**Folding camera quadcopter for roof and site surveys**

**Who and why**
- Survey firms photograph roofs and building sites. They run a fleet, carry each craft by van and repair it in their own workshop.
- One person must take it from its case, fly a short shot and pack it away.

**Business**
- 3,000 craft a year, at a middle price.

**Size and mass**
- Folded: fits a case compartment of 500 x 500 x 150 mm.
- Open: no more than 1 m over the rotor tips.
- Take-off mass: no more than 1.9 kg.

**Flight**
- Hovers for 6 minutes on at most 280 W.
- Full thrust at least 1.6 times its weight, for gusts.
- Holds its position by itself while the pilot frames the picture.

**Camera**
- Carries the fleet's board camera: 10 g, 19 x 17 x 21 mm, M12 lens.
- Looks anywhere from straight down to level, on command in flight.

**Must fit**
- The firms' chargers: 11.1 V lithium-polymer packs with XT60 plugs.
- Licence-free radio: 2.4 GHz for control, 5.8 GHz at no more than 25 mW for video.

**Handling and safety**
- Opens and folds without tools, with less than 10 N at the end of an arm.
- Motors must not start unless the craft is fully open.
- Launched and caught by hand, or set down on rough ground.

**Upkeep**
- Battery change without tools.
- Propeller change on site with one hand tool, body closed.
- Everything else replaceable with hand tools and a soldering iron.

**Surroundings and look**
- Dry weather up to 35 °C; dust, and wet grass at set-down, must not reach the camera.
- Smooth, closed, red body with no wires outside.

## Design

**1. What the brief loads onto the craft**

I reckon with 1.68 kg at take-off, so each rotor carries 1.68 × 9.81 / 4 = 4.1 N in hover. Two load cases size the structure:
- 15 N upward at each motor, twice the estimated full thrust of 7.5 N.
- A hard set-down at three times the weight: 3 × 16.5 = 49 N. Dome, dome ring and shell still have to be worked out for it, together with the legs they lack.

**2. Two hulls of unequal length, so that the arms pack side by side**

Open, the craft measures 887 x 527 mm over the tips, so the arms must fold. Detachable arms would put plugs in every motor lead and leave loose pieces on site. I hinge them.

The body is an H: two hulls across the line of flight, joined by a bridge for battery and camera. An arm leaves each hull end and folds 90° inward beside the bridge.

- *Equal hulls* fail. The pivots stand 296 mm apart fore and aft, and each folded arm reaches 170 + 19 = 189 mm. Two in line need 378 mm.
- *One arm above the other* fails. From cup to hub an arm end is 53 mm high, and 128 + 53 = 181 mm exceeds the case.
- *A longer tail hull* works. Its pivots stand 74 mm further out on each side, which leaves 41 mm between a nose arm's motor cup and the tail arm's tube.

Folded, the craft is about 438 x 422 x 128 mm. The blades then lie in line with the arms, just above roof height.

**3. Rotors**

The propeller is 203 mm across. With 170 mm arms its tips clear the hull ends by about 21 mm. A 280 mm propeller hovers on less power, but it needs arms 38.5 mm longer and makes the craft 1,041 mm wide. A size between the two is the first lever if anyone wants longer flights.

| Axis | Needs | Has |
|---|---|---|
| Rotor, direct drive | 0.055 N m in hover | 0.068 rated, 0.1 peak |
| Camera tilt, 1:1 link | about 0.023 N m | 0.06 rated, 0.16 peak |
| Fold, by hand | stay home against 0.1 N m of motor reaction | pressed home with 0.34 N m |

The motors are bought 2212 outrunners of 1,400 rpm/V, all alike. Two flats carry the propeller's torque, so its screw carries none and one right-handed screw serves both hands. Diagonal rotors turn the same way. A ring on each clockwise hub matches a ring on the lid.

**4. Battery**

A pack of 11.1 V and 3,300 mAh holds 36.6 Wh. Four fifths of that at 280 W lasts 6.3 minutes. A larger pack would push the motors toward their rating in hover. The pack sits 14 mm ahead of centre to balance the craft.

**5. The fold: a clamped axle and a sprung cam**

- **Axle.** The knuckle turns in two polymer bushes on a 4.95 mm stainless sleeve. An M3 screw clamps the sleeve between its head and the lid's insert, so the clamping force passes through metal and not through plastic.
- **Bearing load.** 15 N × 170 mm over bushes 16 mm apart gives 160 N each, or 8 MPa on 5 x 4 mm.
- **Holding.** A latch would need a second hand movement on every arm. Instead a 6 mm ball, sprung with 31 N, stands on a 40° ramp at 18 mm radius and presses the arm onto its stop, open and folded. It lets go at the top of the straight ramp, at 35 N × tan 47° × 18 mm = 0.7 N m. With friction in guide and bushes I allow 0.9 N m, or 5 N at the motor.
- **Proof of opening.** A fin on the knuckle presses a switch only when the arm is within about 3° of open, where the ball still pushes it home. The flight board blocks starting without it.

**6. Arm tube**

The tube is a flat oval of 28 x 19 mm with 1 mm walls in 6063-T6. Its stress is 15 N × 153 mm / 395 mm³ = 6 MPa, or about 18 MPa at the edge of the lock pin's hole, against a yield of 170 MPa, so strength doesn't size it. It has to pass three motor leads and survive handling.

**7. Camera behind a dome**

The pod tilts inside a clear dome under the bridge. An open gimbal would meet the grass first. Four hollow silicone balls of 1 N/mm carry the 40 g unit at √(4,000 / 0.04) / 2π = 50 Hz, a third of the rotors' 158 Hz.

There is no roll axis. The lens sits 15 mm behind the tilt axis, so that looking ahead it hangs 17 mm below the belly. A spring holds pod, link and servo gears against one flank.

**8. Wires and heat**

- Motor leads run through cup, tube and knuckle, then loop between two grommets beside the pivot to the speed controller.
- Each controller is clipped over a window in its pivot cap. Air enters at the arm's slot and leaves through slots in the lid.
- The power board gives each controller a 20 A fuse and makes 5 V for the rest.
- The flight board stands on soft grommets at the centre. The satellite module with its compass is under the lid in the nose.

**9. Making, at 3,000 a year**

- **Shell, lid, door, camera pod:** injection-moulded ASA, coloured right through and fit for sunlight. Shell and lid walls are 1.3 and 1.2 mm, so each gets four hot drops.
- **Tray, sled, pivot brackets, dome ring, propellers:** moulded PA6-GF30, for stiffness at thin sections.
- **Knuckles and motor cups:** A380 die castings. At 12,000 of each a year, milling such hollow shapes would cost more. Draft is 1.5° on the cups' seats.
- **Arm tubes:** extruded, sawn, drilled and anodised.
- **Detent cams:** metal injection moulded stainless 420, hardened.
- **Pivot sleeves:** stainless tube, turned and ground.
- **Yoke and tilt link:** laser-cut 5052 sheet with reamed eyes.
- **Dome:** moulded polycarbonate with a scratch-resistant lacquer.
- **Cup caps:** moulded TPE plugs over the motor screws.
- **Springs:** coiled stainless wire. **Boards:** four-layer FR4.
- **Bought:** motors, speed controllers, servo, camera, radios, battery, switches, bushes, dampers, seals and screws.

**10. Assembly**

1. Set the inserts. Fit O-ring, dome and dome ring in the shell.
2. Build pod, servo and yoke aside, then button them onto the dampers.
3. Fit power board, radios and battery tray.
4. Build each arm from the motor inward, sliding tube and knuckle over the leads. Bond and pin them.
5. Set each pivot base, slide the arm in, drop the sleeve and ball, and screw on the cap. Solder the motor leads.
6. Fit the flight board, plug in its leads and close the lid with four pivot screws and two flank screws.
7. Fit the propellers, then slide in the battery, plug it in and close the door.

**11. Service**

The door opens at a press tab, and squeezing two arms frees the battery sled. The XT60 plug behind the door isolates everything. One screw on top frees a propeller. To change an arm, the workshop takes off the lid, undoes three cap screws and unsolders three leads. Tube, knuckle and cup are bonded, so a bent arm is replaced whole.

**12. Check against the brief**

| Target | Verdict |
|---|---|
| Folded 500 x 500 x 150 mm | 438 x 422 x 128 without guards and legs; to be checked with them |
| Open 1 m | met as drawn: 887 mm across, 894 mm on the diagonal; a larger propeller would need a fresh sum |
| 1.9 kg | estimated 1.68 kg, which leaves 0.22 kg for guards, legs, hood and larger motors; to be checked with them; my own budget of 1.48 kg is overrun |
| 6 minutes, 280 W | calculated 6.3 minutes at the full 280 W, with nothing in hand for warm air or added mass; the larger propeller below must win some back; to be tested |
| Thrust 1.6 times weight | estimated 1.8 at 1.68 kg; missed at the 1.9 kg limit, with 4 × 7.5 × 0.97 / 18.6 = 1.56, so propeller and motor must give more thrust if guards, legs and hood use up the allowance; to be tested |
| Holds position | equipped; to be tested |
| Camera fit, straight down to level | fits and tilts the full 90°; missed in part, as at level the hull hides what is more than 7° above the axis |
| Chargers, radio bands | met: 11.1 V, XT60; 2.4 GHz, and 5.8 GHz at 25 mW |
| Folding below 10 N | calculated 5 N; to be tested |
| No start unless open | equipped with a switch at each arm; to be tested |
| Hand launch, rough set-down | missed: the blades are bare, and too low at set-down, so one person can't yet fly it alone as the brief asks; to be tested once cured |
| Battery and propeller changes, workshop repair | met: the pack comes out without tools, and a propeller by one screw on top with the lid on; a bonded arm is changed whole |
| 35 °C, dust, wet grass | dust missed, the rest to be tested; the dome keeps grass off the camera, but cooling air can carry dust to it from inside the hull, so a hood sealed to the shell must cover the camera unit. The tilt link must swing lower to make room for it, as it now passes 1.8 mm under the battery straps |
| Red, closed, no wires outside | missed in part: the arm slots and air slots stay open; the battery door is moulded red like shell and lid, as a black one would break the body's colour; no wires outside. I ask the buyer whether the slots may stay for cooling |
| Middle price | not costed; parts, moulds and labour at 3,000 a year must be added up before release |

Trade-offs, and what must change:
- Looking level, the hull hides whatever lies more than 7° above the lens axis (17 mm over 143 mm). Even the 22 mm left in the case would give only 15°, so I ask the buyer whether this view is enough.
- There are no legs. Set down, the craft lies tilted 14° on its dome, with its blades 28 mm off the ground. Legs on the body, not on the folding arms, must hold dome and blades clear of rough ground, stay out of the picture, bear 56 N (three times the weight at the 1.9 kg limit) and still fit the case.
- The blades have no guards, so for now nobody, trained or not, may launch or catch the craft by hand. Each rotor must get a ring guard that clips on without tools; where it packs has to be worked out.
- The lid's air slots rule out rain.
- Unchecked, a full-thrust burst would draw 4 × 15.5 = 62 A through a 60 A plug. It must stay short, and the flight board holds the total below 60 A. That costs about 3% of the thrust and leaves 4 × 7.5 × 0.97 / 16.5 = 1.8 times the weight.

Guards, legs and hood add mass, and hover already takes all 280 W, so a larger propeller and its motor must be worked out, and with them open width, flight time and thrust. I haven't put any of this into the model that follows. Its release waits for all of it, and for the buyer's answers on the view and the slots.

design.py (build123d, millimetres) builds the pieces and their assembly, and ends with product, the parts list, where each made piece names the folder of its shop programs. Its other words: bodies: what moves as one, the first standing still; joins: how the copies of a body hold; joints: a tree, each at 0 in the pose drawn; after: joints that move first; holds_by: the pair that keeps a setting, or hand, or load; flexible: thin and springy; stops: copies that meet at the end of a range; loops: pins that close a linkage; followers: pushed along until they touch; springs: their two ends; cables: drawn only; order: each copy with the way it comes from, and how far; show: about six seconds of the product at work; stands: false if it is held, hung or bolted down; in_place: wound, tied or threaded where it sits; carries: the load of its use; yearly: how many are made in a year; spec: the ratings, loads, sizes and flows of such a product; drives: what moves each axis; tools: tool points with their payload; balances: it walks, flies, swims or balances. Part 1 of 3:

FILE: design.py
"""Twin-hull folding camera quadcopter. x runs along the hulls, y from tail to nose, z up from the dome's lowest point."""
import math
from functools import cache

from build123d import *


DRAFT = 0.6  # degrees, on moulded walls, ribs and bosses
DIE_DRAFT = 1.5  # degrees, on die castings
SHUT_OFF = 4  # degrees, where a mould's steel shuts on steel
RIB, SKIN_RIB = 0.9, 0.7  # at their tips; the thinner one stands behind faces that show
ROOT_R = 0.6  # in the inside corners of mouldings, half their wall
SKIN_ROOT_R = 0.4  # less behind faces that show, so that they don't sink
LEAD_IN = 0.4  # on bores and ends that are put together

# Skin. A station is (x, y) at the rim and (x, y) at the edge of the flat keel; both hulls end alike.
BELLY, RIM = 37, 113
ROOF = 120.5  # flat top
HALF_LENGTH, KEEL_END = 211, 149
STAGGER = 74  # each end of the tail hull is so much longer, so that the folded arms lie side by side
HULL_END = [(59, HALF_LENGTH, 12, KEEL_END), (105, HALF_LENGTH, 34, KEEL_END), (130, 209, 47, KEEL_END), (148, 175, 46, 141), (143, 141, 33, 134), (109, 115, 26, 121)]
WAIST = [(130, -92, 63, -108), (93, -58, 34, -72), (93, -10, 34, -20), (93, 35, 34, 30), (93, 84, 29, 86)]
BILGE = [(0, BELLY), (0.22, BELLY + 0.2), (0.97, 54), (1, RIM)]  # (share of the way from keel to rim, z)
SHOULDER = [(1, RIM), (0.995, ROOF - 1.1), (0.93, ROOF - 0.2), (0.7, ROOF)]
WALL, LID_WALL = 1.3, 1.2  # shell and lid have four gates each, so that the melt runs 160 walls at most
FLOOR, CEILING = BELLY + WALL, ROOF - LID_WALL
LIP_Z, LIP_IN, LAP, LID_RIB_Z = RIM - 2, 1.9, 0.7, CEILING - 6  # the lid's lip laps into a rebate of the shell; its ribs
LID_RIB_X, LID_RIB_Y, GUSSET, GUSSET_Z, SPINE_Z = 55, 62, 18, 106, CEILING - 9
VENTS, VENT_W, VENT_PITCH, VENT_Y = 6, 2, 4.5, (5, 25)  # slots in the lid over each speed controller
MARK_D, MARK_W, MARK_DEPTH, MARK_AT = 7.6, 0.8, 0.3, (6, 20)  # a ring on each clockwise propeller, and on the lid at its arm

# Arms. Sizes at a pivot are from its axis at arm height: x along the open arm, y toward the hull's outer face.
ARM_Z, PIVOT_X, PIVOT_Y = 85, 98, 148
ARMS = [(PIVOT_X, PIVOT_Y, 0, 1), (-PIVOT_X, PIVOT_Y, 180, -1), (-PIVOT_X - STAGGER, -PIVOT_Y, 180, 1), (PIVOT_X + STAGGER, -PIVOT_Y, 0, -1)]  # x, y, heading, hand
ARM_REACH, FOLD = 170, 90
TUBE_W, TUBE_H = 28, 19
TUBE_WALL = 1
TUBE_Y = TUBE_W / 2  # the pivot stands on the tube's inner edge
SPIGOT, GLUE_GAP, LOCK_PIN_D, LOCK_PIN_L = 14, 0.1, 2, 4  # the pins leave the bore free for the wires
SLOT_H, SLOT_X = 20.3, (-14, 160)
SLOT_ENDS = {1: (-42, -62), -1: (-31, -38)}  # nose and tail: y of the slot's inner end at its floor and at its ceiling
KNUCKLE, EYE_D = 17, 10  # half of its length; its hinge eye
# Behind its collar the knuckle narrows to a tail that swings within R 28. A row is x, both edges in y and half the height
KNUCKLE_BODY = [(KNUCKLE - 1.5, 0.3, TUBE_W - 0.3, 7.3), (0, 0.3, 23.5, 7.3)]
KNUCKLE_TAIL = [(0, 5, 23.5, 7.3), (-KNUCKLE, 5, 21.5, 6.8)]
TAIL_WALL, TAIL_Y = 1.2, sum(KNUCKLE_TAIL[1][1:3]) / 2
KNUCKLE_CORES = [[(KNUCKLE, 2.6, 25.4, 6.1), (EYE_D / 2, 3, 23.4, 5.8)], [(EYE_D / 2, 6.2, 22.6, 5.75), (TAIL_WALL - KNUCKLE, 6.8, 20.2, 5.3)]]
GATE_PAD = (2.4, 2.4)  # a flat on the eye, where the die is fed
FIN_H, FIN_RAMP = 3, (3.6, 2.1)  # it presses the lock switch, and its ramp leads the plunger in
BUSH_BORE, BUSH_D, BUSH_L, BUSH_FLANGE = 5, 6, 4, 0.5  # flanged polymer bush 5 x 6 x 4
SLEEVE_D, SLEEVE_BORE, SLEEVE_Z, SLEEVE_L, SLEEVE_CHAMFER = 4.95, 3.2, -18, 35, 0.3
STEM_D, STEM_L, STEM_CHAMFER, PILOT_L = 4.3, 2, 0.15, 2  # the sleeve's ends, in the shell and in the lid
TUBE_FROM, CUP_STUB = KNUCKLE, 20
TUBE_L = ARM_REACH - CUP_STUB - TUBE_FROM

# Pivot bracket and lock
PLATE, POCKET_WALL = 1.2, 1.0
POCKET_Z = (-10, 10.3)
COLLAR_D, COLLAR_Z, SOCKET_L = 8, (SLEEVE_Z + STEM_L, SLEEVE_Z + SLEEVE_L - PILOT_L), 1.5
COLUMN_D, STOP_D = 6, 6.4
COLUMN_GROWTH = POCKET_Z[1] * math.tan(math.radians(DRAFT))
COLUMNS = [(-COLUMN_D / 2 - COLUMN_GROWTH - 0.15, -19), (-30.5, 34)]  # the first backs the stop of the folded arm
OPEN_STOP = (21, TUBE_W + STOP_D / 2 + COLUMN_GROWTH + 0.15)
STOP_PAD, STOP_PADS = 1.3, ((-23.5, -14.5), (16.5, 25.5))  # flat faces that the folded and the open arm bear on
STOP_WEB = (0.3, 1.5)  # between the hole of the cap's third screw and the core from below
POCKET_BACK, POCKET_SIDE, PLATE_BACK, ENTRY_X = -30.5, 42.5, -35.5, 20
GROMMET_AT, GROMMET_HOLE, LEAD_NOTCH_Y = (-2, 36), 8, -10
DETENT_R, DETENT_ANGLE, BALL_D, GUIDE_D, GUIDE_L = 18, 50, 6, 8, 4
# Open and folded the ball stands on a ramp of the cam and presses the arm onto its stop with 0.34 N m. Greased (friction 0.12) it lets go at 0.9 N m; it would lock only at a friction of 0.47
RAMP_ANGLE, DETENT_LIFT = 40, 1.7
CAM_Z, CAM_W, CAM_LAND, CAM_CREST = (7.5, 10), 5, 0.9, 2.5
CAM_ANGLE, PEG_ANGLE, PEG_D, PEG_L = DETENT_ANGLE + FOLD / 2, 25, 2.5, 1.6
DETENT_AT = (DETENT_R * math.cos(math.radians(DETENT_ANGLE)), DETENT_R * math.sin(math.radians(DETENT_ANGLE)))
BALL_Z = CAM_Z[1] - DETENT_LIFT + BALL_D / 2
SPRING_D, SPRING_WIRE, SPRING_COILS, SPRING_FREE, SPRING_FITTED = 5.8, 1, 9, 18.5, 15
SPRING_Z = BALL_Z + math.sqrt(BALL_D**2 - (SPRING_D - 2 * SPRING_WIRE) ** 2) / 2
SWITCH_SIZE, SWITCH_AT, SWITCH_HOLES = (18.5, 6.5, 5.3), (-15.3, -5), [(-6.5, -0.75), (6.5, -0.75)]  # D2HW, screw type
PLUNGER_X, PLUNGER_D, PLUNGER_TRAVEL = -12.5, 1.7, 1.45  # the open arm holds it 0.65 past its switching point and 0.65 short of its end
ESC_SIZE, ESC_AT, ESC_Z, ESC_WINDOW = (24, 32, 7), (-19, 6), 13, (16, 26)
CLIP_W, CLIP_BARB = 7, 0.5
CLIP_FACE, CLIP_HOOK = ESC_SIZE[0] / 2 + 0.1, ESC_Z + ESC_SIZE[2] + 0.1
CLIP_TOP = CLIP_HOOK + 1.8

# Motor cup, motor and propeller: from the rotor's axis at arm height
CUP_D, CUP_H = 38, 20
CUP_DECK, CUP_MOUTH, CAP_H, PRY_NOTCH = (7.5, 9.5), 35.4, 3, (2.5, 5)
MOTOR_D, MOTOR_TOP = 28, 34
MOTOR_HOLES = [(r * math.cos(math.radians(a)), r * math.sin(math.radians(a))) for r, a in ((8, 45), (9.5, 135), (8, 225), (9.5, 315))]  # M3, pairs 16 and 19 apart
MOTOR_LEAD_X, STATOR_Z, BEARING_Z = -10.7, (16.5, 28.5), (10.7, 25)
LEAD_HOLE = 6.4  # for a rubber bush round the motor's wires
SEAT_D, SEAT_FLATS, SEAT_TOP = 5, 4.2, 39.4  # 5 mm propeller seat
HUB_D, HUB_Z, HUB_WEB = 10, (35, 43), (39.7, 41.4)
PROP_D, CHORD, BLADE_Z = 203, 11, 40
BLADE = [(2, 24, 2, 8.5), (14, 24, 2, CHORD), (55, 15, 1.2, CHORD), (PROP_D / 2, 10, 1.1, CHORD)]
CAMBER, BLADE_EDGE = 0.05, 0.5
PROP_ANGLES = [87, 175, 85, 177]

# Dome and camera
DOME_R, DOME_Z = 35, 35
DOME_WALL, DOME_SEAT, DOME_FLANGE, DOME_FLANGE_R = 1.8, 39.4, (40.55, 42.05), 39  # the 1.5 O-ring is squeezed to 1.15
RING_Z, RING_TOP, RING_EAR_D = (44.3, 45.9), 47.5, 8.4
RING_SCREWS = [(43.5 * math.cos(math.radians(a)), 43.5 * math.sin(math.radians(a))) for a in range(90, 450, 60)]
POD_D, POD_Z = 54, (29, 43)
TRUNNION_X, TILT = 26.9, 90
LENS_Y = -15  # behind the tilt axis, so that looking ahead the lens hangs 17 below the belly
CAMERA_Z, CAMERA_SCREWS, LENS_D = 38, [(-12.5, LENS_Y), (12.5, LENS_Y)], 10
SHEET, BEND_R, YOKE_Z = 1.2, 1.2, 49.5
YOKE_HALF, YOKE_WINDOW, YOKE_BAR, YOKE_ARM_X, YOKE_ARM_W = 38, (31, -33, 27), 7, 27.5, 9
# Four hollow balls of 1 N/mm tune the 40 g camera unit to 50 Hz, a third of the rotors' speed in hover
DAMPERS = [(sx * 24, sy * 47) for sx in (1, -1) for sy in (1, -1)]
BALL_NECK, BALL_EAR_D, BALL_EAR_Z = 5, 10, DOME_FLANGE[1] - 0.9
DAMPER_HOLE, DAMPER_LIP, DAMPER_D, EYELET = 5.5, 2, 7.5, 0.5  # the flight board's M3 grommet, clamped through its flanged sleeve
SERVO_AXIS, SERVO_EARS, SERVO_TABS, TAB_TOP, EAR_HOLE, TAB_HOLE = (-48, 57), (-56.5, -28.5), [(-60, -54.2), (-30.8, -25)], 60, 2.3, 1.7  # 9 g servo
CRANK, CRANK_X, LINK_W, LINK_T, PIN_D, PIN_L = 10, -14.5, 6, 1.5, 3, 2  # parallel link
PIN_HOLE, PIN_PILOT = PIN_D + 0.03, PIN_D - 0.3  # reamed, and as the laser leaves it
PIN_THREAD, PAD, PAD_W, POD_INSERT_D = 4, 3, 6.4, 3  # each shoulder screw seats on an M2 insert
LINK_L = math.hypot(SERVO_AXIS[0], SERVO_AXIS[1] - DOME_Z)
LINK_ANGLE = math.degrees(math.atan2(SERVO_AXIS[1] - DOME_Z, SERVO_AXIS[0]))
CRANK_ANGLE = LINK_ANGLE - 90 - TILT / 2
CRANK_PIN = (CRANK * math.cos(math.radians(CRANK_ANGLE)), CRANK * math.sin(math.radians(CRANK_ANGLE)))
# A spring pulls pod, link and servo gears onto one flank with 8 to 21 N mm, at least six times the pod's unbalance
PULL_X, PULL_PIN_L, PULL_ANGLE, HOOK_Y, HOOK_HOLE = 16, 5, 20, SERVO_TABS[1][1] - 2.5, 1.5
PULL_D, PULL_WIRE, PULL_COILS, PULL_FREE = 4.2, 0.4, 27, 18
PULL_PIN = (CRANK * math.cos(math.radians(PULL_ANGLE)), DOME_Z + CRANK * math.sin(math.radians(PULL_ANGLE)))
PULL_ENDS = [(PULL_X + PULL_PIN_L / 2, *PULL_PIN), (PULL_X + PULL_PIN_L / 2, HOOK_Y, YOKE_Z + SHEET / 2)]
PULL_FITTED = math.dist(*PULL_ENDS)

# Battery, door and tray
DOOR_HALF, SILL_Y, DOOR_TOP_Y, DOOR_GAP = 48.5, -120, -204, 0.2
TONGUES, TONGUE_W, TONGUE_L = (-38, -12, 12, 38), 1, 6
JAMB_Y, FINGER_Y, FINGER_Z, DOOR_RIBS = -194, -196, (103, LIP_Z - 0.3), (-38, -8, 8, 38)
JAMB = [(SILL_Y - 0.5, 43), (-160, 46), (-183, 62), (JAMB_Y + 2, 82), (JAMB_Y, LIP_Z - 1)]  # (y, z) of its edge, which leans 4 degrees or more for the mould's shut-off
THUMB_W, THUMB_Z, CATCH_Y, CATCH_T, DOOR_BARB = 18, (115.9, 117.5), -188, 1, 1.3  # the door's latch, in a well of the lid
BATTERY_SIZE, BATTERY_Y, FOAM, FOAM_FITTED = (45, 136, 24), 14, (30, 5, 7), 3.4  # placed to balance the craft on its rotors
BATTERY_ENDS = (BATTERY_Y - BATTERY_SIZE[1] / 2, BATTERY_Y + BATTERY_SIZE[1] / 2)
STRAP_Y, STRAP_W, STRAP_T, STRAP_X = (BATTERY_Y - 36, BATTERY_Y + 36), 16, 1, 20  # over them the pack has 3.5 of room to swell
TRAY_Z, SLED_Z, BAR_Z = (71.6, 72.8), (72.8, 74), (70, 71.2)
TRAY_HALF, TRAY_TOP, TRAY_WALL, RAIL_X, FOOT_Z = 26.5, 79, 1, 22.2, 63.4
TRAY_LIPS, TRAY_LIP = (-42, 72), (1.8, 12)  # they keep the sled down
MOUTH_Y, MOUTH_L, MOUTH_FLARE, MOUTH_TOP = -185, 12, 3, 76  # the rails run out to the door
SLED_HALF, SLED_LIP, SLED_TOP, GRIP_TOP = TRAY_HALF - 0.25, 1.4, 82, 89
LATCH_T, LATCH_ROOT, LATCH_Y, LATCH_END, LATCH_SQUEEZE, BARB = 3.2, -62, -90, -128, 6.5, 1.2  # about 5 N a side frees it
LATCH_R = 1  # at the roots of its arms
WEB_T, POST_GUSSET = 0.8, 7  # at the flight board's posts
FORK_X, FORK_Z = 41, 77  # grips the power leads of a nose arm
KEEL_SCREW_Y, FLANK_SCREW_Z, RECESS_D = 76, 86, 8
KEEL_SLOT = 1.2  # the tray's rear foot locates it; the front foot's socket and screw hole are so much longer than wide
TRAY_GATE = (9, 3.5 - KEEL_SCREW_Y)  # a stub under the tray's rear cross bar, where its mould is fed
FLANK_SEAT, FLANK_PAD, LUG_X, LUG_T = 86, 84.2, 83.5, 1
INSERT_D, INSERT_BOSS = 4, 7  # M3 heat-set inserts

# Boards and radios
PCB = 1.6
POWER_BOARD, POWER_AT = (100, 34), (0, -100, 46)
POWER_HOLES = [(sx * 27, sy * 12) for sx in (1, -1) for sy in (1, -1)]
XT60_AT, XT30_AT, POWER_PLUG_AT = (0, -8), [(45, 8), (-45, 8), (-45, -8), (45, -8)], (-16, -12)
XT60_PITCH, XT60_HOLE, XT30_PITCH, XT30_HOLE = 7.2, 2.7, 5, 1.8
FLIGHT_BOARD, FLIGHT_Z = (74, 46), 102.5
FLIGHT_HOLES = [(sx * 30.5, sy * 15.25) for sx in (1, -1) for sy in (1, -1)]
# The arms' plugs have five ways and no supply; all four-way plugs have 5 V on pin 1 and ground on pin 4
ARM_PLUGS = {"arm 1": (17, 18, 180), "arm 2": (-17, 18, 180), "arm 3": (-17, -18, 0), "arm 4": (17, -18, 0)}
FLIGHT_PLUGS = {"receiver": (-5.6, 18, 180), "video": (5.6, 18, 180), "power": (-5.6, -18, 0), "camera": (5.6, -18, 0), "servo": (29, 0, 90)}
SATELLITE_PLUG, PLUG_H, XT30_H = (-29, 0, 270), 7, 21
RECEIVER_AT, VIDEO_AT, SATELLITE_AT = (0, 96), (0, 127), (0, 180)
ANTENNAS = [(-25, 115, 90), (25, 115, 0), (0, 88, 0)]

ON_BASE = (Align.CENTER, Align.CENTER, Align.MIN)


def lean(length, draft=DRAFT):
    return abs(length) * math.tan(math.radians(draft))


def stations():
    tail = [(x + STAGGER, -y, u + STAGGER, -v) for x, y, u, v in HULL_END]
    right = [(tail[0][0] / 2, -HALF_LENGTH, tail[0][2] / 2, -KEEL_END), *tail, *WAIST, *HULL_END[::-1]]
    return [(0, -HALF_LENGTH, 0, -KEEL_END), *right, (0, HALF_LENGTH, 0, KEEL_END), *[(-x, y, -u, v) for x, y, u, v in right[::-1]]]


def waterline(reach, z, inset):
    """A closed, curvature-continuous outline between keel (reach 0) and rim (1), as the poles of its cubic spans."""
    poles = [Vector(u + (x - u) * reach, v + (y - v) * reach, z) for x, y, u, v in stations()]
    legs = [(b - a).normalized() for a, b in zip(poles[-1:] + poles, poles)]
    mitres = [(a + b) / (1 + a.dot(b)) for a, b in zip(legs, legs[1:] + legs[:1])]
    poles = [p + Vector(-m.Y, m.X) * inset for p, m in zip(poles, mitres)]
    spans = zip(poles[-1:] + poles, poles, poles[1:] + poles[:1], poles[2:] + poles[:2])
    return [((a + b * 4 + c) / 6, (b * 2 + c) / 3, (b + c * 2) / 3, (b + c * 4 + d) / 6) for a, b, c, d in spans]


def skin(levels):
    """The solid whose side is blended from waterlines (reach, z, inset), flat below and above."""
    lines = [waterline(*level) for level in levels]
    sides = [Face.make_bezier_surface(list(net)) for net in zip(*lines)]
    ends = [Face(Wire([Edge.make_bezier(*span) for span in line])) for line in (lines[0], lines[-1])]
    return Solid(Shell(sides + ends)).fix()


def bilge(wall):
    return [(reach, z + wall * up, wall * inward) for (reach, z), (inward, up) in zip(BILGE, ((0, 1), (0.3, 1), (1, 0.65), (1, 0)))]


def shoulder(wall):
    return [(reach, z - wall * down, wall * inward) for (reach, z), (inward, down) in zip(SHOULDER, ((1, 0), (1, 0.75), (0.3, 1), (0, 1)))]


@cache
def hull(wall=0):
    """The body below the rim, or the room in it."""
    return skin(bilge(wall))


def rod(root, tip, d, draft=DRAFT):
    """A boss or core pin, d across at its tip."""
    way = Vector(tip) - Vector(root)
    plane = Plane(root, z_dir=way)
    return Solid.make_cone(d / 2 + lean(way.length, draft), d / 2, way.length, plane) if draft else Solid.make_cylinder(d / 2, way.length, plane)


def post(at, root, tip, d, draft=DRAFT):
    return rod((*at, root), (*at, tip), d, draft)


def rib(a, b, root, tip, t=RIB, draft=DRAFT):
    """An upright rib from a to b, t thick at its tip."""
    run, grow = Vector(b) - Vector(a), 2 * lean(tip - root, draft)
    plane = Plane((Vector(a) + Vector(b)) / 2 + Vector(0, 0, root), x_dir=run, z_dir=(0, 0, tip - root))
    return Solid.extrude_taper(Face.make_rect(run.length + grow, t + grow, plane), (0, 0, tip - root), draft)


def skin_rib(a, b, root, tip):
    return rib(a, b, root, tip, SKIN_RIB)


def prism(corners, way):
    return Solid.extrude(Face(Wire.make_polygon(corners)), way)


def gusset(a, b, root, high, low, t=RIB):
    """A rib whose edge slopes from high at a to low at b."""
    run = (Vector(b) - Vector(a)).normalized()
    across, start, end = Vector(-run.Y, run.X) * 2 * t, Vector(a) - run, Vector(b) + run
    return rib(a, b, root, high, t) & prism([at - across + Vector(0, 0, z) for at, z in ((start, root), (end, root), (end, low), (start, high))], 2 * across)


def bent_wall(path, t, bend=1.5):
    """The outline of a wall along a path, with its bends and ends rounded."""
    with BuildSketch() as outline:
        with BuildLine() as middle:
            Polyline(*path)
            if len(path) > 2:
                fillet([middle.vertices().sort_by_distance(corner)[0] for corner in path[1:-1]], bend)
        make_face(middle.wire().offset_2d(t / 2).edges())
    return outline.sketch.face()


def blended(outline, r=ROOT_R + 0.2):
    """That outline with its inside corners rounded."""
    return Face(outline.face().outer_wire().offset_2d(r).offset_2d(-r))


def wall_along(path, root, tip, t):
    """An upright wall, t thick at its tip."""
    upward = Solid.extrude_taper(bent_wall(path, t + 2 * lean(tip - root), 6), (0, 0, abs(tip - root)), DRAFT)
    return (upward if tip > root else upward.mirror(Plane.XY)).translate((0, 0, root))


def rooted(floor, parts):
    """Walls, ribs and bosses that stand on a flat face, with a fillet round their roots as far as the face reaches."""
    plane, way = Plane(floor), floor.normal_at()
    whole = Solid.extrude(Face.make_rect(600, 600, plane), way * -0.5).fuse(*parts)
    roots = [edge for face in whole.faces().filter_by(plane) if abs(plane.to_local_coords(face.center()).Z) < 0.001 for edge in face.edges() if edge.length < 590]
    return [*parts, whole.fillet(ROOT_R, roots) & Solid.extrude(floor.translate(way * -0.5), way * 60)]


def fitted(room, parts, floor, mouth):
    """The room inside a skin less its ribs and bosses, with a fillet along all their roots; floor and mouth are the heights of its flat faces."""
    left = room.cut(*parts)
    faces = [face for face in left.faces() if abs(face.center().Z - mouth) > 0.001]
    lining = [face for face in faces if face.geom_type == GeomType.BEZIER or abs(face.center().Z - floor) < 0.001]
    on_lining = {edge for face in lining for edge in face.edges()}
    return left.fillet(SKIN_ROOT_R, [edge for face in faces if face not in lining for edge in face.edges() if edge in on_lining])


def lead_in(at, mouth, way, d):
    """The chamfer of a bore that runs up (1) or down (-1) from its mouth."""
    return Solid.make_cone(d / 2 + LEAD_IN, d / 2 - 0.1, LEAD_IN + 0.1, Plane((*at, mouth), z_dir=(0, 0, way)))


def mark(at, top):
    """The ring that tells a clockwise rotor."""
    return post(at, top + 1, top - MARK_DEPTH, MARK_D + MARK_W, 0) - post(at, top + 1, top - MARK_DEPTH, MARK_D - MARK_W, 0)


def block(x, y, z):
    return Solid.make_box(x[1] - x[0], y[1] - y[0], z[1] - z[0], Plane((x[0], y[0], z[0])))


def insert_boss(at, root, tip, length):
    """A boss that is cored to its root, with the seat of an insert."""
    seat = tip + math.copysign(length, root - tip)
    return post(at, root, tip, INSERT_BOSS).cut(post(at, tip, seat, INSERT_D, 0), post(at, seat, root, 3.3))


def screw_boss(at, root, tip, d):
    """A boss for a thread-forming screw of diameter d."""
    return post(at, root, tip, 2.1 * d) - post(at, tip, root, 0.74 * d)


def oval(x0, x1, less, draft, y=0, width=TUBE_W):
    """The tube's flat oval, less so much a side at x0, narrowing to x1."""
    with BuildSketch(Plane((x0, y, 0), x_dir=(0, 1, 0), z_dir=(x1 - x0, 0, 0))) as section:
        SlotOverall(width - 2 * less, TUBE_H - 2 * less)
    return Solid.extrude_taper(section.sketch.face(), (x1 - x0, 0, 0), draft)


def oval_loft(rows):
    """A solid along x through flat ovals (x, y0, y1, half the height)."""
    outlines = []
    for x, y0, y1, half in rows:
        with BuildSketch(Plane((x, (y0 + y1) / 2, 0), x_dir=(0, 1, 0), z_dir=(1, 0, 0))) as section:
            SlotOverall(y1 - y0, 2 * half)
        outlines.append(section.sketch.face().outer_wire())
    return Solid.make_loft(outlines, ruled=True)


def pivot(arm):
    return Pos(arm[0], arm[1], ARM_Z) * Rot(0, 0, arm[2])


def spot(arm, x, y, z=0):
    """A point given at the pivot, in the product's frame."""
    return tuple((pivot(arm) * Pos(x, y * arm[3], z)).position)


def handed(shape, hand):
    return shape if hand > 0 else shape.mirror(Plane.XZ)


def arm_slot(arm):
    """The window in which an arm swings: it hugs the open tube, and widens outward for the slide that forms it."""
    low, high = SLOT_ENDS[1 if arm[1] > 0 else -1]
    centre = TUBE_W - TUBE_H / 2

    def outline(x, r):
        wider = r - SLOT_H / 2
        corners = [(x, centre, r), (x, high - 3 * wider, r), (x, low - wider, -r), (x, centre, -r)]
        return Wire([*(Edge.make_line(a, b) for a, b in zip(corners, corners[1:])), Edge.make_three_point_arc(corners[3], (x, centre + r, 0), corners[0])])

    window = Solid.make_loft([outline(x, SLOT_H / 2 + x * lean(1)) for x in SLOT_X], ruled=True)
    return pivot(arm) * handed(window, arm[3])


def door_side(y, z):
    """Half the width of the door's opening, which is drafted both upward and forward."""
    return DOOR_HALF - lean(1) * (z - BELLY - 30) + lean(SILL_Y - y)


def doorway(wider=0):
    back, bottom = -HALF_LENGTH - 6, BELLY - 2
    half = [(door_side(back, bottom) + wider, back), (door_side(SILL_Y, bottom) + wider, SILL_Y + wider)]
    outline = Wire.make_polygon([(x, y, bottom) for x, y in half + [(-x, y) for x, y in half[::-1]]])
    return Solid.extrude_taper(Face(outline), (0, 0, ROOF + 2 - bottom), DRAFT)


def recesses():
    """The screw recesses that open downward, with the z at which each screw's head bears."""
    return [*((arm[:2], ARM_Z + SLEEVE_Z) for arm in ARMS), *(((0, side * KEEL_SCREW_Y), FOOT_Z - 2) for side in (1, -1))]


def keel_slot(root, tip, width, taper=0):
    """A slot along the keel at the tray's front foot, which takes up the scatter of both mouldings' lengths."""
    with BuildPart() as slot:
        with BuildSketch(Plane((0, KEEL_SCREW_Y, 0))):
            SlotCenterToCenter(KEEL_SLOT, width, rotation=90)
        extrude(amount=abs(tip - root), taper=taper)
    return (slot.part if tip > root else slot.part.mirror(Plane.XY)).translate((0, 0, root))


def flank_recess(side):
    """The recess and hole of a flank screw."""
    axis = [(side * x, 0, FLANK_SCREW_Z) for x in (FLANK_SEAT + SLOT_X[1], FLANK_SEAT, FLANK_PAD - 2)]
    return rod(axis[0], axis[1], RECESS_D - 0.5) + rod(axis[1], axis[2], 3.4)


def shell_fittings():
    """Bosses and ribs inside the lower shell."""
    root, parts = BELLY - 1, []
    for arm in ARMS:
        centre, columns = arm[:2], [spot(arm, *c)[:2] for c in COLUMNS]
        top = ARM_Z + COLLAR_Z[0] + SOCKET_L
        ties = [skin_rib(centre, to, root, top - 2) for to in (*columns, spot(arm, 30, 0)[:2])] + [skin_rib(columns[1], spot(arm, POCKET_BACK, 62)[:2], root, top - 2)]
        parts += [tie.cut(*(post(c, root, top, INSERT_BOSS - 1.5, 0) for c in columns)) for tie in ties]
        parts += [post(centre, root, top, RECESS_D + 2.2), *(insert_boss(c, root + 8, ARM_Z + POCKET_Z[0] - PLATE, 6) for c in columns)]
        parts += [skin_rib(centre, (0 if arm[1] > 0 else math.copysign(DOOR_HALF + 1.5, arm[0]), arm[1]), root, 47)]
        parts += [skin_rib(spot(arm, -52, -45)[:2], spot(arm, -52, 50)[:2], root, 53)]
    for side in (1, -1):
        y = side * KEEL_SCREW_Y
        parts += [post((0, y), root, FOOT_Z + 1.5, RECESS_D + 2.2), skin_rib((-TRAY_HALF - 4, y), (TRAY_HALF + 4, y), root, FOOT_Z), skin_rib((-85, y), (85, y), root, 50)]
        parts += [skin_rib((side * 47, -KEEL_SCREW_Y), (side * 47, KEEL_SCREW_Y), root, 47)]
        x, d = side * FLANK_PAD, RECESS_D + 1.8
        parts += [rod((x + side * 10, 0, FLANK_SCREW_Z), (x, 0, FLANK_SCREW_Z), d, 0), rib((x + side * 5.05, -d / 2), (x + side * 5.05, d / 2), FLANK_SCREW_Z - 18, FLANK_SCREW_Z, 10.2)]
    parts += [post((0, 0), root, DOME_FLANGE[0], 2 * DOME_FLANGE_R, 0)]
    parts += [screw_boss(at, root, RING_Z[0], 2.2) for at in RING_SCREWS]
    parts += [screw_boss((POWER_AT[0] + x, POWER_AT[1] + y), root, POWER_AT[2], 2.9) for x, y in POWER_HOLES]
    jamb = [(JAMB[0][0], root), *JAMB, (-HALF_LENGTH - 2, LIP_Z - 1), (-HALF_LENGTH - 2, root)]
    return parts + [prism([(-60, y, z) for y, z in jamb], (120, 0, 0)) & doorway(wider=1)]


def jamb_ledge(side):
    """One of the door's fingers rests on it, under the lid's edge."""
    x = door_side(FINGER_Y, FINGER_Z[0])
    return block(sorted((side * (x - 3), side * (x + 0.5))), (FINGER_Y - 8, FINGER_Y), (FINGER_Z[0] - 1.5, FINGER_Z[0] - 0.2))


@cache
def make_lower_shell():
    room = fitted(hull(WALL), shell_fittings(), FLOOR, RIM)
    gap = TONGUE_W / 2 + 0.7
    with BuildPart() as shell:
        add(hull())
        add(room, mode=Mode.SUBTRACT)
        add(skin([(1, LIP_Z - 0.2, LAP + 0.1), (1, RIM + 1, LAP - 0.05)]), mode=Mode.SUBTRACT)  # rebate
        add([*(arm_slot(arm) for arm in ARMS), doorway(), flank_recess(1), flank_recess(-1)], mode=Mode.SUBTRACT)
        # Sill: the door's edge lies under these ledges, its tongues on the floor between them
        for x0, x1 in zip((-DOOR_HALF + 1, *TONGUES), (*TONGUES, DOOR_HALF - 1)):
            span = (x0 + gap, x1 - gap)
            add([block(span, (SILL_Y - 3, SILL_Y + 1), (FLOOR + 0.4, FLOOR + 1.6)), block(span, (SILL_Y, SILL_Y + 1), (FLOOR - 0.5, FLOOR + 1))])
        add([jamb_ledge(1), jamb_ledge(-1)])
        # Screw recesses; over each, a socket takes the collar of a pivot base or a foot of the tray
        for at, seat in recesses():
            hole, socket = (STEM_D + 0.05, COLLAR_D + 0.15) if at[0] else (3.4, INSERT_BOSS + 0.2)
            floor = seat + STEM_L
            if at == (0, KEEL_SCREW_Y):
                seating = [keel_slot(seat, floor, hole), keel_slot(floor, floor + 2, socket), keel_slot(floor + SOCKET_L, floor + SOCKET_L - LEAD_IN - 0.1, socket + 2 * LEAD_IN, 45)]
            else:
                seating = [post(at, seat, floor, hole, 0), post(at, floor, floor + 2, socket, 0), lead_in(at, floor + SOCKET_L, -1, socket)]
            add([post(at, BELLY - 1, seat, RECESS_D - 0.3), *seating], mode=Mode.SUBTRACT)
        # Dome opening, with the groove of a 70 x 1.5 O-ring
        add([post((0, 0), BELLY - 1, DOME_SEAT, 2 * DOME_R + 0.5, 0), post((0, 0), DOME_SEAT, DOME_FLANGE[0] + 1, 2 * DOME_R + 4.4, 0)], mode=Mode.SUBTRACT)
    return shell.part


def lid_notch():
    """Where the door wraps over the lid's edge, and the well of its latch."""
    half, top = door_side(DOOR_TOP_Y, RIM), ROOF + 1
    return rib((0, DOOR_TOP_Y - 12), (0, DOOR_TOP_Y), LIP_Z - 1, top, 2 * half) + rib((0, DOOR_TOP_Y - 1), (0, CATCH_Y), LIP_Z - 1, top, THUMB_W + 1.5)


def lid_vents():
    """Air comes in at an arm's slot, passes its speed controller and leaves here."""
    with BuildSketch(Plane.XY.offset(CEILING - 1)) as slots:
        with Locations(*(spot(arm, ESC_AT[0], sum(VENT_Y) / 2)[:2] for arm in ARMS)), GridLocations(VENT_PITCH, 0, VENTS, 1):
            SlotOverall(VENT_Y[1] - VENT_Y[0], VENT_W, rotation=90)
    return [Solid.extrude(slot, (0, 0, LID_WALL + 2)) for slot in slots.sketch.faces()]


def lid_boss(at):
    """It slips over the end of a pivot sleeve, so that the screw finds its insert in line."""
    tip, r = ARM_Z + COLLAR_Z[1], INSERT_BOSS / 2 + 0.1
    root, foot = r + lean(CEILING - tip), r + 1
    with BuildPart() as boss:
        with BuildSketch(Plane.XZ) as section:
            Polygon((0, tip), (r, tip), (root, CEILING), (foot, CEILING), (foot, CEILING + 0.5), (0, CEILING + 0.5), align=None)
            fillet(section.vertices().sort_by_distance((root, CEILING))[0], SKIN_ROOT_R)
        revolve(axis=Axis.Z)
    return boss.part.translate(at)


def lid_bore(at):
    """The sleeve's socket and the insert's seat, cored to the roof."""
    tip = ARM_Z + COLLAR_Z[1]
    seat, core = tip + PILOT_L, post(at, tip + PILOT_L + 6, CEILING, 3.6)
    return [lead_in(at, tip, 1, BUSH_BORE), post(at, tip, seat, BUSH_BORE, 0), post(at, seat, seat + 6, INSERT_D, 0), core.fillet(SKIN_ROOT_R, core.faces().sort_by(Axis.Z)[-1].edges())]


def lug_hole(side):
    return rod((side * (LUG_X + SLOT_X[1] + 5), 0, FLANK_SCREW_Z), (side * (LUG_X - 3), 0, FLANK_SCREW_Z), 4.6)


@cache
def make_lid():
    root, parts = ROOF + 0.5, []
    runs = [((-PIVOT_X - 40, PIVOT_Y), (PIVOT_X + 40, PIVOT_Y)), ((-PIVOT_X - STAGGER - 40, -PIVOT_Y), (PIVOT_X + STAGGER + 40, -PIVOT_Y))]
    for side in (1, -1):
        parts += [skin_rib((side * LID_RIB_X, -PIVOT_Y), (side * LID_RIB_X, PIVOT_Y), root, SPINE_Z)]
        runs += [((-110, side * LID_RIB_Y), (110, side * LID_RIB_Y))]
        runs += [((side * LID_RIB_X, -LID_RIB_Y), (side * (PIVOT_X + STAGGER), -PIVOT_Y))]
        # Lug of a flank screw, stiffened by two webs
        x = side * (LUG_X - LUG_T / 2)
        parts += [rib((x, -8), (x, 8), root, FLANK_SCREW_Z - 5, LUG_T), *(skin_rib((x, y), (x - side * 6, y), root, FLANK_SCREW_Z + 8) for y in (-7, 7))]
    runs += [(arm[:2], spot(arm, 0, 61)[:2]) for arm in ARMS]
    # Gussets along each arm lead its thrust from the pivot's boss into the roof; they are flush with the cross ribs
    for arm in ARMS:
        centre = arm[:2]
        web = rib(spot(arm, -GUSSET, 0)[:2], spot(arm, GUSSET, 0)[:2], root, GUSSET_Z, SKIN_RIB - 2 * lean(LID_RIB_Z - GUSSET_Z)) & post(centre, root, GUSSET_Z, INSERT_BOSS - 0.6, 55)
        parts += web.solids()
    parts += [skin_rib(a, b, root, LID_RIB_Z) for a, b in runs]
    # The wall behind the door's top keeps the door's fingers down; the rim of the well catches its barb
    parts += [rib((0, DOOR_TOP_Y - 8), (0, DOOR_TOP_Y + CATCH_T), root, LIP_Z, 2 * (door_side(DOOR_TOP_Y, RIM) + CATCH_T) + 0.2)]
    parts += [rib((0, DOOR_TOP_Y), (0, CATCH_Y + CATCH_T), root, THUMB_Z[1] + 0.2, THUMB_W + 1.5 + 2 * CATCH_T)]
    room = skin([(1, LIP_Z, LIP_IN), (1, CEILING - 0.4, LIP_IN - 0.3), (0.93, CEILING - 0.2, 0.4), (0.7, CEILING, 0)])
    lugs = [part for part in parts if part.bounding_box().min.Z < LIP_Z - 0.1]
    with BuildPart() as lid:
        add(skin(shoulder(0)))
        # The lip tapers, and leads itself into the shell
        add(skin([(1, LIP_Z, LAP + 0.65), (1, LIP_Z + 0.6, LAP + 0.3), (1, RIM, LAP + 0.2)]))
        add(fitted(room, parts, CEILING, LIP_Z), mode=Mode.SUBTRACT)
        add([lug & block((-300, 300), (-300, 300), (0, LIP_Z)) for lug in lugs])
        add([lid_boss(arm[:2]) for arm in ARMS])
        add([cut for arm in ARMS for cut in lid_bore(arm[:2])], mode=Mode.SUBTRACT)
        add([lid_notch(), lug_hole(1), lug_hole(-1), *lid_vents(), *(mark(spot(arm, *MARK_AT)[:2], ROOF) for arm in ARMS[::2])], mode=Mode.SUBTRACT)
    return lid.part


def tail_profile(levels, x):
    return [Vector(x, -KEEL_END - (HALF_LENGTH - KEEL_END) * reach + inset, z) for reach, z, inset in levels]


def door_slab(wall, half=60):
    """All that lies inside the tail's profile, less that wall."""
    low, high = tail_profile(bilge(wall), -half), tail_profile(shoulder(wall), -half)
    low[:2] = [p + Vector(0, 0, 0.3) for p in low[:2]]  # draft on the belly
    corners = [high[-1], Vector(-half, SILL_Y + 10, high[-1].Z), Vector(-half, SILL_Y + 10, BELLY + wall - 0.1), low[0]]
    outline = Wire([Edge.make_bezier(*low), Edge.make_bezier(*high), *(Edge.make_line(a, b) for a, b in zip(corners, corners[1:]))])
    return Solid.extrude(Face(outline), (2 * half, 0, 0))


def finger(tip, length, width, height):
    """A drafted prism that points along +y, of that width and height at its tip, which is chamfered above and below."""
    plane = Plane(Vector(tip) - Vector(0, length, 0), x_dir=(1, 0, 0), z_dir=(0, 1, 0))
    solid = Solid.extrude_taper(Face.make_rect(width + 2 * lean(length), height + 2 * lean(length), plane), (0, length, 0), DRAFT)
    return solid.chamfer(2 * LEAD_IN, None, solid.faces().sort_by(Axis.Y)[-1].edges().filter_by(Axis.X))


def door_rib(x, depth=5):
    """Stiffens the door from its belly up to its latch."""
    curve, tip = Edge.make_bezier(*tail_profile(bilge(WALL / 2), x)), SKIN_RIB / 2
    places = [*(curve @ (k / 10) for k in range(2, 10)), curve @ 1 + Vector(0, 0.2, THUMB_Z[0] + 0.3 - RIM)]
    outline = [(-tip - lean(depth), 0), (tip + lean(depth), 0), (tip, depth), (-tip, depth)]
    return Solid.make_loft([Wire.make_polygon([at + Vector(u, v) for u, v in outline]) for at in places], ruled=True)


@cache
def make_battery_door():
    (under, top), half = THUMB_Z, THUMB_W / 2
    hook, back = CATCH_Y + CATCH_T + 0.25, -HALF_LENGTH
    with BuildPart() as door:
        add(door_slab(0))
        add(door_slab(WALL), mode=Mode.SUBTRACT)
        add(doorway(-DOOR_GAP), mode=Mode.INTERSECT)
        add([block((-60, 60), (DOOR_TOP_Y - DOOR_GAP, SILL_Y), (RIM, ROOF + 1)), block((-half - 1, half + 1), (back - 1, SILL_Y), (top, ROOF + 1))], mode=Mode.SUBTRACT)
        add([door_rib(x) for x in DOOR_RIBS])
        # Tongues that lie on the shell's floor
        sill = block((-60, 60), (SILL_Y - 1, 0), (BELLY, FLOOR + 0.1)) - doorway(-DOOR_GAP)
        for x in TONGUES:
            tongue = finger((x, SILL_Y + TONGUE_L, FLOOR + 1), 52, TONGUE_W - 0.2, 2.6)
            add((tongue & door_slab(WALL / 2)) - sill)
        # Fingers that slide between the jambs' ledges and the lid, so that the door neither rises nor drops
        for s in (1, -1):
            add(finger((s * (door_side(FINGER_Y, FINGER_Z[0]) - 1.4), FINGER_Y, sum(FINGER_Z) / 2), 16, RIB, FINGER_Z[1] - FINGER_Z[0]) & door_slab(WALL / 2))
        # Latch: about 7 N on the tab frees its square barb, and the finger draws the door off by the ridge
        barb = top + 0.2 + DOOR_BARB
        side = [(back, under - lean(hook + 4 - back)), (hook + 4, under), (hook + 4, top - 0.4), (hook + 0.6, barb), (hook, barb), (hook, top), (back, top)]
        plan = [(-half - lean(hook + 4 - back), back), (half + lean(hook + 4 - back), back), (half, hook + 4), (-half, hook + 4)]
        add(prism([(-THUMB_W, y, z) for y, z in side], (2 * THUMB_W, 0, 0)) & prism([(x, y, RIM) for x, y in plan], (0, 0, ROOF - RIM)) & door_slab(WALL / 2))
        add(rib((1 - half, DOOR_TOP_Y - 2), (half - 1, DOOR_TOP_Y - 2), top, ROOF - 1.2, 1.2))
    return door.part


def tray_wall():
    """The middle of a side wall, from the front to the mouth; behind the catch it stands clear of the barb."""
    x, wide = TRAY_HALF + TRAY_WALL / 2 + 0.1, BARB + 0.3
    return [(x, BATTERY_ENDS[1] + FOAM_FITTED + SLED_LIP + 1), (x, LATCH_Y), (x + wide, LATCH_Y - 8), (x + wide, MOUTH_Y + MOUTH_L), (x + wide + MOUTH_FLARE, MOUTH_Y)]


def tray_bars():
    """Where each cross bar begins and ends; they lie low, so that the straps pass over them."""
    return [(KEEL_SCREW_Y - 6, tray_wall()[0][1] + 0.8), (-4, 4), (-KEEL_SCREW_Y - 6, -KEEL_SCREW_Y + 6)]


def tray_ramp(side, low, high):
    """The sloping end of a rail."""
    (x0, y0), (x1, y1) = tray_wall()[-2:]
    slab = prism([(-60, y0, low), (-60, y0, high), (-60, y1, high - MOUTH_FLARE), (-60, y1, low - MOUTH_FLARE)], (120, 0, 0))
    return slab & prism([(side * x, y, FOOT_Z) for x, y in ((RAIL_X, y0), (x0, y0), (x1, y1), (RAIL_X, y1))], (0, 0, 30))


def lip_windows():
    """The mould reaches the lips' undersides through these."""
    reach, length = TRAY_LIP
    x = TRAY_HALF - reach / 2
    return [rib((s * x, y - length / 2 - 0.2), (s * x, y + length / 2 + 0.2), FOOT_Z - 1, SLED_Z[1] + 0.3, reach + 0.3) for s in (1, -1) for y in TRAY_LIPS]


def board_posts():
    """Two posts for the flight board, with a web between them and a gusset behind each."""
    (x, y), low, top = FLIGHT_HOLES[0], TRAY_Z[0], FLIGHT_Z - DAMPER_LIP
    grow, toe = 2 * lean(top - low), x + POST_GUSSET
    with BuildSketch(Plane.XY.offset(low)) as outline:
        with Locations((x, 0)):
            Rectangle(WEB_T + grow, 2 * y)
        with Locations((x, y), (x, -y)):
            Circle((INSERT_BOSS + grow) / 2)
            Rectangle(POST_GUSSET + 1, WEB_T + grow, align=(Align.MIN, Align.CENTER))
    slope = prism([(u, -2 * y, z) for u, z in ((x + INSERT_BOSS / 2 + 1.2, top), (toe, TRAY_Z[1] + 2), (toe + 0.1, low), (toe + 2, low), (toe + 2, top))], (0, 4 * y, 0))
    return Solid.extrude_taper(blended(outline.sketch), (0, 0, top - low), DRAFT) - slope


def tray_side():
    """The right-hand rail, with what stands on it and under it."""
    low, high = TRAY_Z
    wall, post_top, (post_x, post_y) = tray_wall(), FLIGHT_Z - DAMPER_LIP, FLIGHT_HOLES[0]
    (wall_x, front), (wide_x, wide_y), wing = wall[0], wall[2], post_y + 5
    rail = [(RAIL_X, front + 0.8), (wall_x + 0.8, front + 0.8), (wall_x + 0.8, wing + 6), (post_x + 8, wing), (post_x + 8, 3.5), (FORK_X + 2.5, 3.5), (FORK_X + 2.5, -3.5), (post_x + 8, -3.5),
            (post_x + 8, -wing), (wall_x + 0.8, -wing - 6), (wall_x + 0.8, LATCH_Y + 7), (wide_x + 0.8, LATCH_Y), (wide_x + 0.8, wall[3][1]), (RAIL_X, wall[3][1])]
    catch = [(TRAY_HALF, LATCH_Y - 0.3), (TRAY_HALF, LATCH_Y - 2), (wide_x - 0.5, wide_y), (wide_x + 0.6, wide_y), (wide_x + 0.6, LATCH_Y - 0.3)]
    with BuildPart() as side:
        with BuildSketch(Plane.XY.offset(low)) as deck:
            Polygon(*rail[::-1], align=None)
        extrude(amount=high - low)
        under, top = -deck.sketch.face(), deck.sketch.face().translate((0, 0, high - low))
        # The web under the side wall stands on the shell's keel ribs
        add(rooted(under, [wall_along(wall, low, FOOT_Z, TRAY_WALL)]))
        walls = [rib((wall_x, LATCH_Y + 7), wall[0], low, TRAY_TOP, TRAY_WALL), wall_along(wall[2:], low, MOUTH_TOP, TRAY_WALL)]
        fork = [rib((FORK_X + dx, -3), (FORK_X + dx, 3), low, FORK_Z + 5, 1.1) for dx in (1.75, -1.75)]
        add([*rooted(top, walls), tray_ramp(1, low, high)])
        add(rooted(top.split(Plane.YZ.offset(wall_x)).face(), [*fork, board_posts()]))
        # Catch post: square toward the barb, with a lead-in behind
        add(rooted(top, [Solid.extrude_taper(Face(Wire.make_polygon([(x, y, high) for x, y in catch])), (0, 0, SLED_TOP - high), DRAFT)]))
        add([block((TRAY_HALF - TRAY_LIP[0], wall_x), (y - TRAY_LIP[1] / 2, y + TRAY_LIP[1] / 2), (SLED_Z[1] + 0.3, SLED_Z[1] + 1.5)) for y in TRAY_LIPS])
        for at in FLIGHT_HOLES[:2]:
            add([post(at, post_top, post_top - 4, INSERT_D, 0), post(at, post_top - 4, post_top - 6, 3.4, 0), post(at, low - ROOT_R, post_top - 5.2, 4.4)], mode=Mode.SUBTRACT)
    return side.part


@cache
def make_battery_tray():
    """The sled's track from the door on, with lips over it, a post for each of its barbs, four posts for the flight board and two forks for leads."""
    (low, high), (wall_x, front) = TRAY_Z, tray_wall()[0]
    with BuildPart() as tray:
        add(tray_side())
        mirror(about=Plane.YZ)
        for (y0, y1), foot in zip(tray_bars(), (KEEL_SCREW_Y, None, -KEEL_SCREW_Y)):
            bar = block((-wall_x, wall_x), (y0, y1), BAR_Z)
            over = [block(sorted((s * RAIL_X, s * wall_x)), (y0, y1), (BAR_Z[1], high)) for s in (1, -1)]
            under = [wall_along([(s * wall_x, y0 - 2), (s * wall_x, min(y1 + 2, front))], low, FOOT_Z, TRAY_WALL) for s in (1, -1)]
            if y1 > front:
                over += [rib((-wall_x, front), (wall_x, front), BAR_Z[0], TRAY_TOP, TRAY_WALL)]
            if foot:
                under += [insert_boss((0, foot), BAR_Z[0], FOOT_Z, 6), *(rib((s * 3, foot), (s * wall_x, foot), BAR_Z[0], FOOT_Z + 2, TRAY_WALL) for s in (1, -1))]
            add([bar, *rooted(bar.faces().sort_by(Axis.Z)[-1], over), *rooted(bar.faces().sort_by(Axis.Z)[0], under)])
        add(post(TRAY_GATE, BAR_Z[0], FOOT_Z, 2.4))
        add(lip_windows(), mode=Mode.SUBTRACT)
    return tray.part

@cache
def make_battery_sled():
    """Carries the strapped battery in through the door. Squeezing its two arms frees their square barbs; the arms' spurs then meet."""
    low, high = SLED_Z
    rear, front = BATTERY_ENDS[0] - SLED_LIP / 2 - 0.1, BATTERY_ENDS[1] + FOAM_FITTED + SLED_LIP / 2 + 0.1
    x, inner, barb = SLED_HALF - 0.05, SLED_HALF - 0.05 - LATCH_T, TRAY_HALF + BARB
    edge, lip = low + ROOT_R, SLED_LIP / 2 + 0.1
    arm = [(inner, rear - lip), (inner, LATCH_END + 2), (LATCH_SQUEEZE, LATCH_END + 2), (LATCH_SQUEEZE, LATCH_END), (x + 1.4, LATCH_END), (x + 1.4, LATCH_END + 1.5), (x, LATCH_END + 4),
           (x, LATCH_Y), (barb, LATCH_Y), (barb, LATCH_Y + 1), (x, LATCH_Y + 6), (x, rear + lip)]
    bar = STRAP_W / 2 + 3
    windows = [(rear + 4, STRAP_Y[0] - bar), (STRAP_Y[0] + bar, STRAP_Y[1] - bar), (STRAP_Y[1] + bar, front - 5)]
    # Both arms and the rear lip are one outline, rounded at the arms' roots and at their spurs
    with BuildSketch(Plane.XY.offset(edge)) as frame:
        Polygon(*arm, *((-u, v) for u, v in arm[::-1]), align=None)
        fillet([corner for corner in frame.vertices() if abs(abs(corner.X) - inner) < 0.01], LATCH_R)
    with BuildPart() as sled:
        with BuildSketch(Plane.XY.offset(edge)) as floor:
            with Locations((0, (LATCH_ROOT + front + lip) / 2)):
                Rectangle(2 * SLED_HALF, front + lip - LATCH_ROOT)
            chamfer(floor.vertices().group_by(Axis.Y)[-1], 3)
        extrude(amount=high - edge)
        parts = [Solid.extrude_taper(frame.sketch.face(), (0, 0, SLED_TOP - edge), DRAFT), rib((4 - SLED_HALF, front), (SLED_HALF - 4, front), edge, SLED_TOP, SLED_LIP)]
        add(rooted(floor.sketch.face().translate((0, 0, high - edge)), parts))
        # Its underside is chamfered all round, to clear the fillets of the tray
        add([Solid.extrude_taper(outline.sketch.face(), (0, 0, ROOT_R), 45).mirror(Plane.XY.offset(edge)) for outline in (floor, frame)])
        add([rib((s * (x - 1.1), LATCH_END + 0.5), (s * (x - 1.1), LATCH_END + 14), SLED_TOP, GRIP_TOP, 1.6) for s in (1, -1)])
        with BuildSketch(Plane.XY.offset(low)):
            for y0, y1 in windows:
                with Locations((0, (y0 + y1) / 2)):
                    RectangleRounded(36, y1 - y0, 5)
            with Locations(*((s * (STRAP_X + 1.7), y) for s in (1, -1) for y in STRAP_Y)):
                RectangleRounded(3.4, STRAP_W + 2, 0.8)
        extrude(amount=high - low, mode=Mode.SUBTRACT)
    return sled.part


@cache
def pocket_outline(z):
    """What the hull's end leaves room for at that height above the arm's axis."""
    arm = ARMS[2]
    reach = Face(Wire.make_polygon([spot(arm, x, y, z) for x, y in ((PLATE_BACK, -17), (-12, -26), (-12, -45), (60, -45), (60, POCKET_SIDE + 1.2), (PLATE_BACK, POCKET_SIDE + 1.2))]))
    return (pivot(arm).inverse() * (hull(WALL + 0.4) & reach)).faces()[0]


def pivot_base(hand):
    """Floor of an arm's pocket, with its splash wall, both stops and the posts of the lock switch. Its collar and a ring locate it on the shell's bosses."""
    low, high = POCKET_Z
    fence = [(-6, -27), COLUMNS[0], (POCKET_BACK, -13), COLUMNS[1], (POCKET_BACK + 8, POCKET_SIDE), (9, POCKET_SIDE), OPEN_STOP]
    grow, behind, (folded, opened) = 2 * lean(high - low), STOP_PAD / 2 + COLUMN_GROWTH, STOP_PADS
    switch_posts, seat = [(SWITCH_AT[0] + x, SWITCH_AT[1] + y) for x, y in SWITCH_HOLES], -SWITCH_SIZE[2] / 2
    floor = pocket_outline(low - PLATE).translate((0, 0, PLATE))
    # Wall, columns and stops are one outline, with its inside corners rounded
    with BuildSketch(Plane.XY.offset(low)) as walls:
        add(bent_wall(fence, POCKET_WALL + grow))
        with Locations(*COLUMNS):
            Circle((COLUMN_D + grow) / 2)
        with Locations(OPEN_STOP):
            Circle((STOP_D + grow) / 2)
        with Locations((-behind, sum(folded) / 2)):
            Rectangle(STOP_PAD + grow, folded[1] - folded[0] + grow)
        with Locations((sum(opened) / 2, TUBE_W + behind)):
            Rectangle(opened[1] - opened[0] + grow, STOP_PAD + grow)
    with BuildPart() as base:
        extrude(floor, amount=PLATE, dir=(0, 0, -1))
        add(rooted(floor, [Solid.extrude_taper(blended(walls.sketch), (0, 0, high - low), DRAFT), *(post(at, low, seat, 6) for at in switch_posts)]))
        add(rooted(-pocket_outline(low - PLATE), [post((0, 0), low - PLATE, COLLAR_Z[0], COLLAR_D)]))
        add(post(COLUMNS[1], low - PLATE, low - PLATE - SOCKET_L, INSERT_BOSS + 2.4))
        add([post(COLUMNS[1], low - PLATE - SOCKET_L, low - PLATE, INSERT_BOSS + 0.3), lead_in(COLUMNS[1], low - PLATE - SOCKET_L, 1, INSERT_BOSS + 0.3)], mode=Mode.SUBTRACT)
        # A ramp leads the arm's lower bush onto the floor
        add(prism([(ENTRY_X - 4, -6, low), (ENTRY_X + 12, -6, low), (ENTRY_X + 12, -6, low - LEAD_IN), (ENTRY_X, -6, low - LEAD_IN)], (0, 12, 0)), mode=Mode.SUBTRACT)
        add([post(at, seat, low - PLATE, 2.15) for at in switch_posts], mode=Mode.SUBTRACT)
        add([*(post(at, high, low - PLATE, 3.2) for at in COLUMNS), post((0, 0), COLLAR_Z[0], low, BUSH_BORE, 0), lead_in((0, 0), low, -1, BUSH_BORE)], mode=Mode.SUBTRACT)
        add([post(OPEN_STOP, high, STOP_WEB[1], 2.15), post(OPEN_STOP, low - PLATE, STOP_WEB[0], 3.4)], mode=Mode.SUBTRACT)
        # Notch for the switch's lead
        add(rib((POCKET_BACK - 2, LEAD_NOTCH_Y), (POCKET_BACK + 2, LEAD_NOTCH_Y), high, 2, 2.4), mode=Mode.SUBTRACT)
        if hand < 0:
            mirror(about=Plane.XZ, mode=Mode.REPLACE)
    return base.part


def clip_pair(profile):
    """That profile on both sides of the speed controller, between edges that lean for the mould's shut-off."""
    x, y = ESC_AT
    edges = rib((x - ESC_SIZE[0], y), (x + ESC_SIZE[0], y), POCKET_Z[1] - 1, CLIP_TOP, CLIP_W, SHUT_OFF)
    return [prism([(x + s * u, y - CLIP_W, z) for u, z in profile], (0, 2 * CLIP_W, 0)) & edges for s in (1, -1)]


def clip_windows():
    """The mould reaches the barbs of the speed controller's clips through these."""
    low, inner = POCKET_Z[1] - 1, CLIP_FACE - CLIP_BARB - 0.4
    return clip_pair([(CLIP_FACE + lean(CLIP_HOOK - low), low), (CLIP_FACE, CLIP_HOOK), (inner, CLIP_HOOK), (inner - lean(CLIP_HOOK - low, SHUT_OFF), low)])


def pivot_cap(hand):
    """Ceiling of an arm's pocket. Its tower holds the detent's spring and guide; its clips hold the speed controller over a window to the slot's air."""
    low, seat = POCKET_Z[1], SPRING_Z + SPRING_FITTED
    high, (x, y), (width, length, _) = low + PLATE, ESC_AT, ESC_SIZE
    with BuildPart() as cap:
        extrude(pocket_outline(low), amount=PLATE, dir=(0, 0, 1))
        parts = [post((0, 0), high, COLLAR_Z[1], COLLAR_D), post(DETENT_AT, high, seat + PLATE, BALL_D + 2.4), post(DETENT_AT, high, low + GUIDE_L + PLATE, GUIDE_D + 2.8)]
        # Webs carry the spring's push to the collar and to two screws
        parts += [gusset(DETENT_AT, Vector(DETENT_AT).normalized() * 3, high, seat, COLLAR_Z[1] - 1.5, 1.1)]
        near = [Vector(at) + (Vector(start) - Vector(at)).normalized() * 4.2 for start, at in ((DETENT_AT, OPEN_STOP), ((0, 0), COLUMNS[0]))]
        parts += [gusset(DETENT_AT, near[0], high, seat, COLLAR_Z[1], 1.1), rib((0, 0), near[1], high, COLLAR_Z[1] - 0.5, 1.1)]
        for s in (1, -1):
            rail, end = x + s * (width / 2 - 2.8), y + s * (length / 2 + 0.7)
            parts += [rib((rail, y - length / 2 + 1.5), (rail, y + length / 2 - 1.5), high, ESC_Z), rib((x + 4, end), (x + 8, end), high, ESC_Z + 1.5)]
        face, barb = CLIP_FACE, CLIP_FACE - 0.1 - CLIP_BARB
        parts += clip_pair([(face, high), (face + 1.1, high), (face + 0.85, CLIP_TOP), (face + 0.2, CLIP_TOP), (barb, CLIP_HOOK + 0.4), (barb, CLIP_HOOK), (face, CLIP_HOOK)])
        add(rooted(pocket_outline(low).translate((0, 0, PLATE)), parts))
        with BuildSketch(Plane.XY.offset(low)), Locations(ESC_AT):
            RectangleRounded(*ESC_WINDOW, 3)
        extrude(amount=PLATE, mode=Mode.SUBTRACT)
        add(clip_windows(), mode=Mode.SUBTRACT)
        add([post(DETENT_AT, low, seat, BALL_D + 0.1), post(DETENT_AT, low, low + GUIDE_L, GUIDE_D, 0), lead_in(DETENT_AT, low, 1, GUIDE_D)], mode=Mode.SUBTRACT)
        add([post((0, 0), low, COLLAR_Z[1], BUSH_BORE, 0), lead_in((0, 0), low, 1, BUSH_BORE)], mode=Mode.SUBTRACT)
        add([post(GROMMET_AT, low, high, GROMMET_HOLE, 0), post(OPEN_STOP, low, high, 3.1, 0), *(post(at, low, high, 3.4, 0) for at in COLUMNS)], mode=Mode.SUBTRACT)
        # The spring's last coil grips this pip, so that it stays in while the cap is lowered
        pip = SPRING_D - 2 * SPRING_WIRE + 0.08
        add([post(DETENT_AT, seat, seat - 1.2, pip, 0), post(DETENT_AT, seat - 1.2, seat - 2, pip - 0.9, 29)])
        if hand < 0:
            mirror(about=Plane.XZ, mode=Mode.REPLACE)
    return cap.part


def make_right_pivot_base():
    return pivot_base(1)


def make_left_pivot_base():
    return pivot_base(-1)


def make_right_pivot_cap():
    return pivot_cap(1)


def make_left_pivot_cap():
    return pivot_cap(-1)
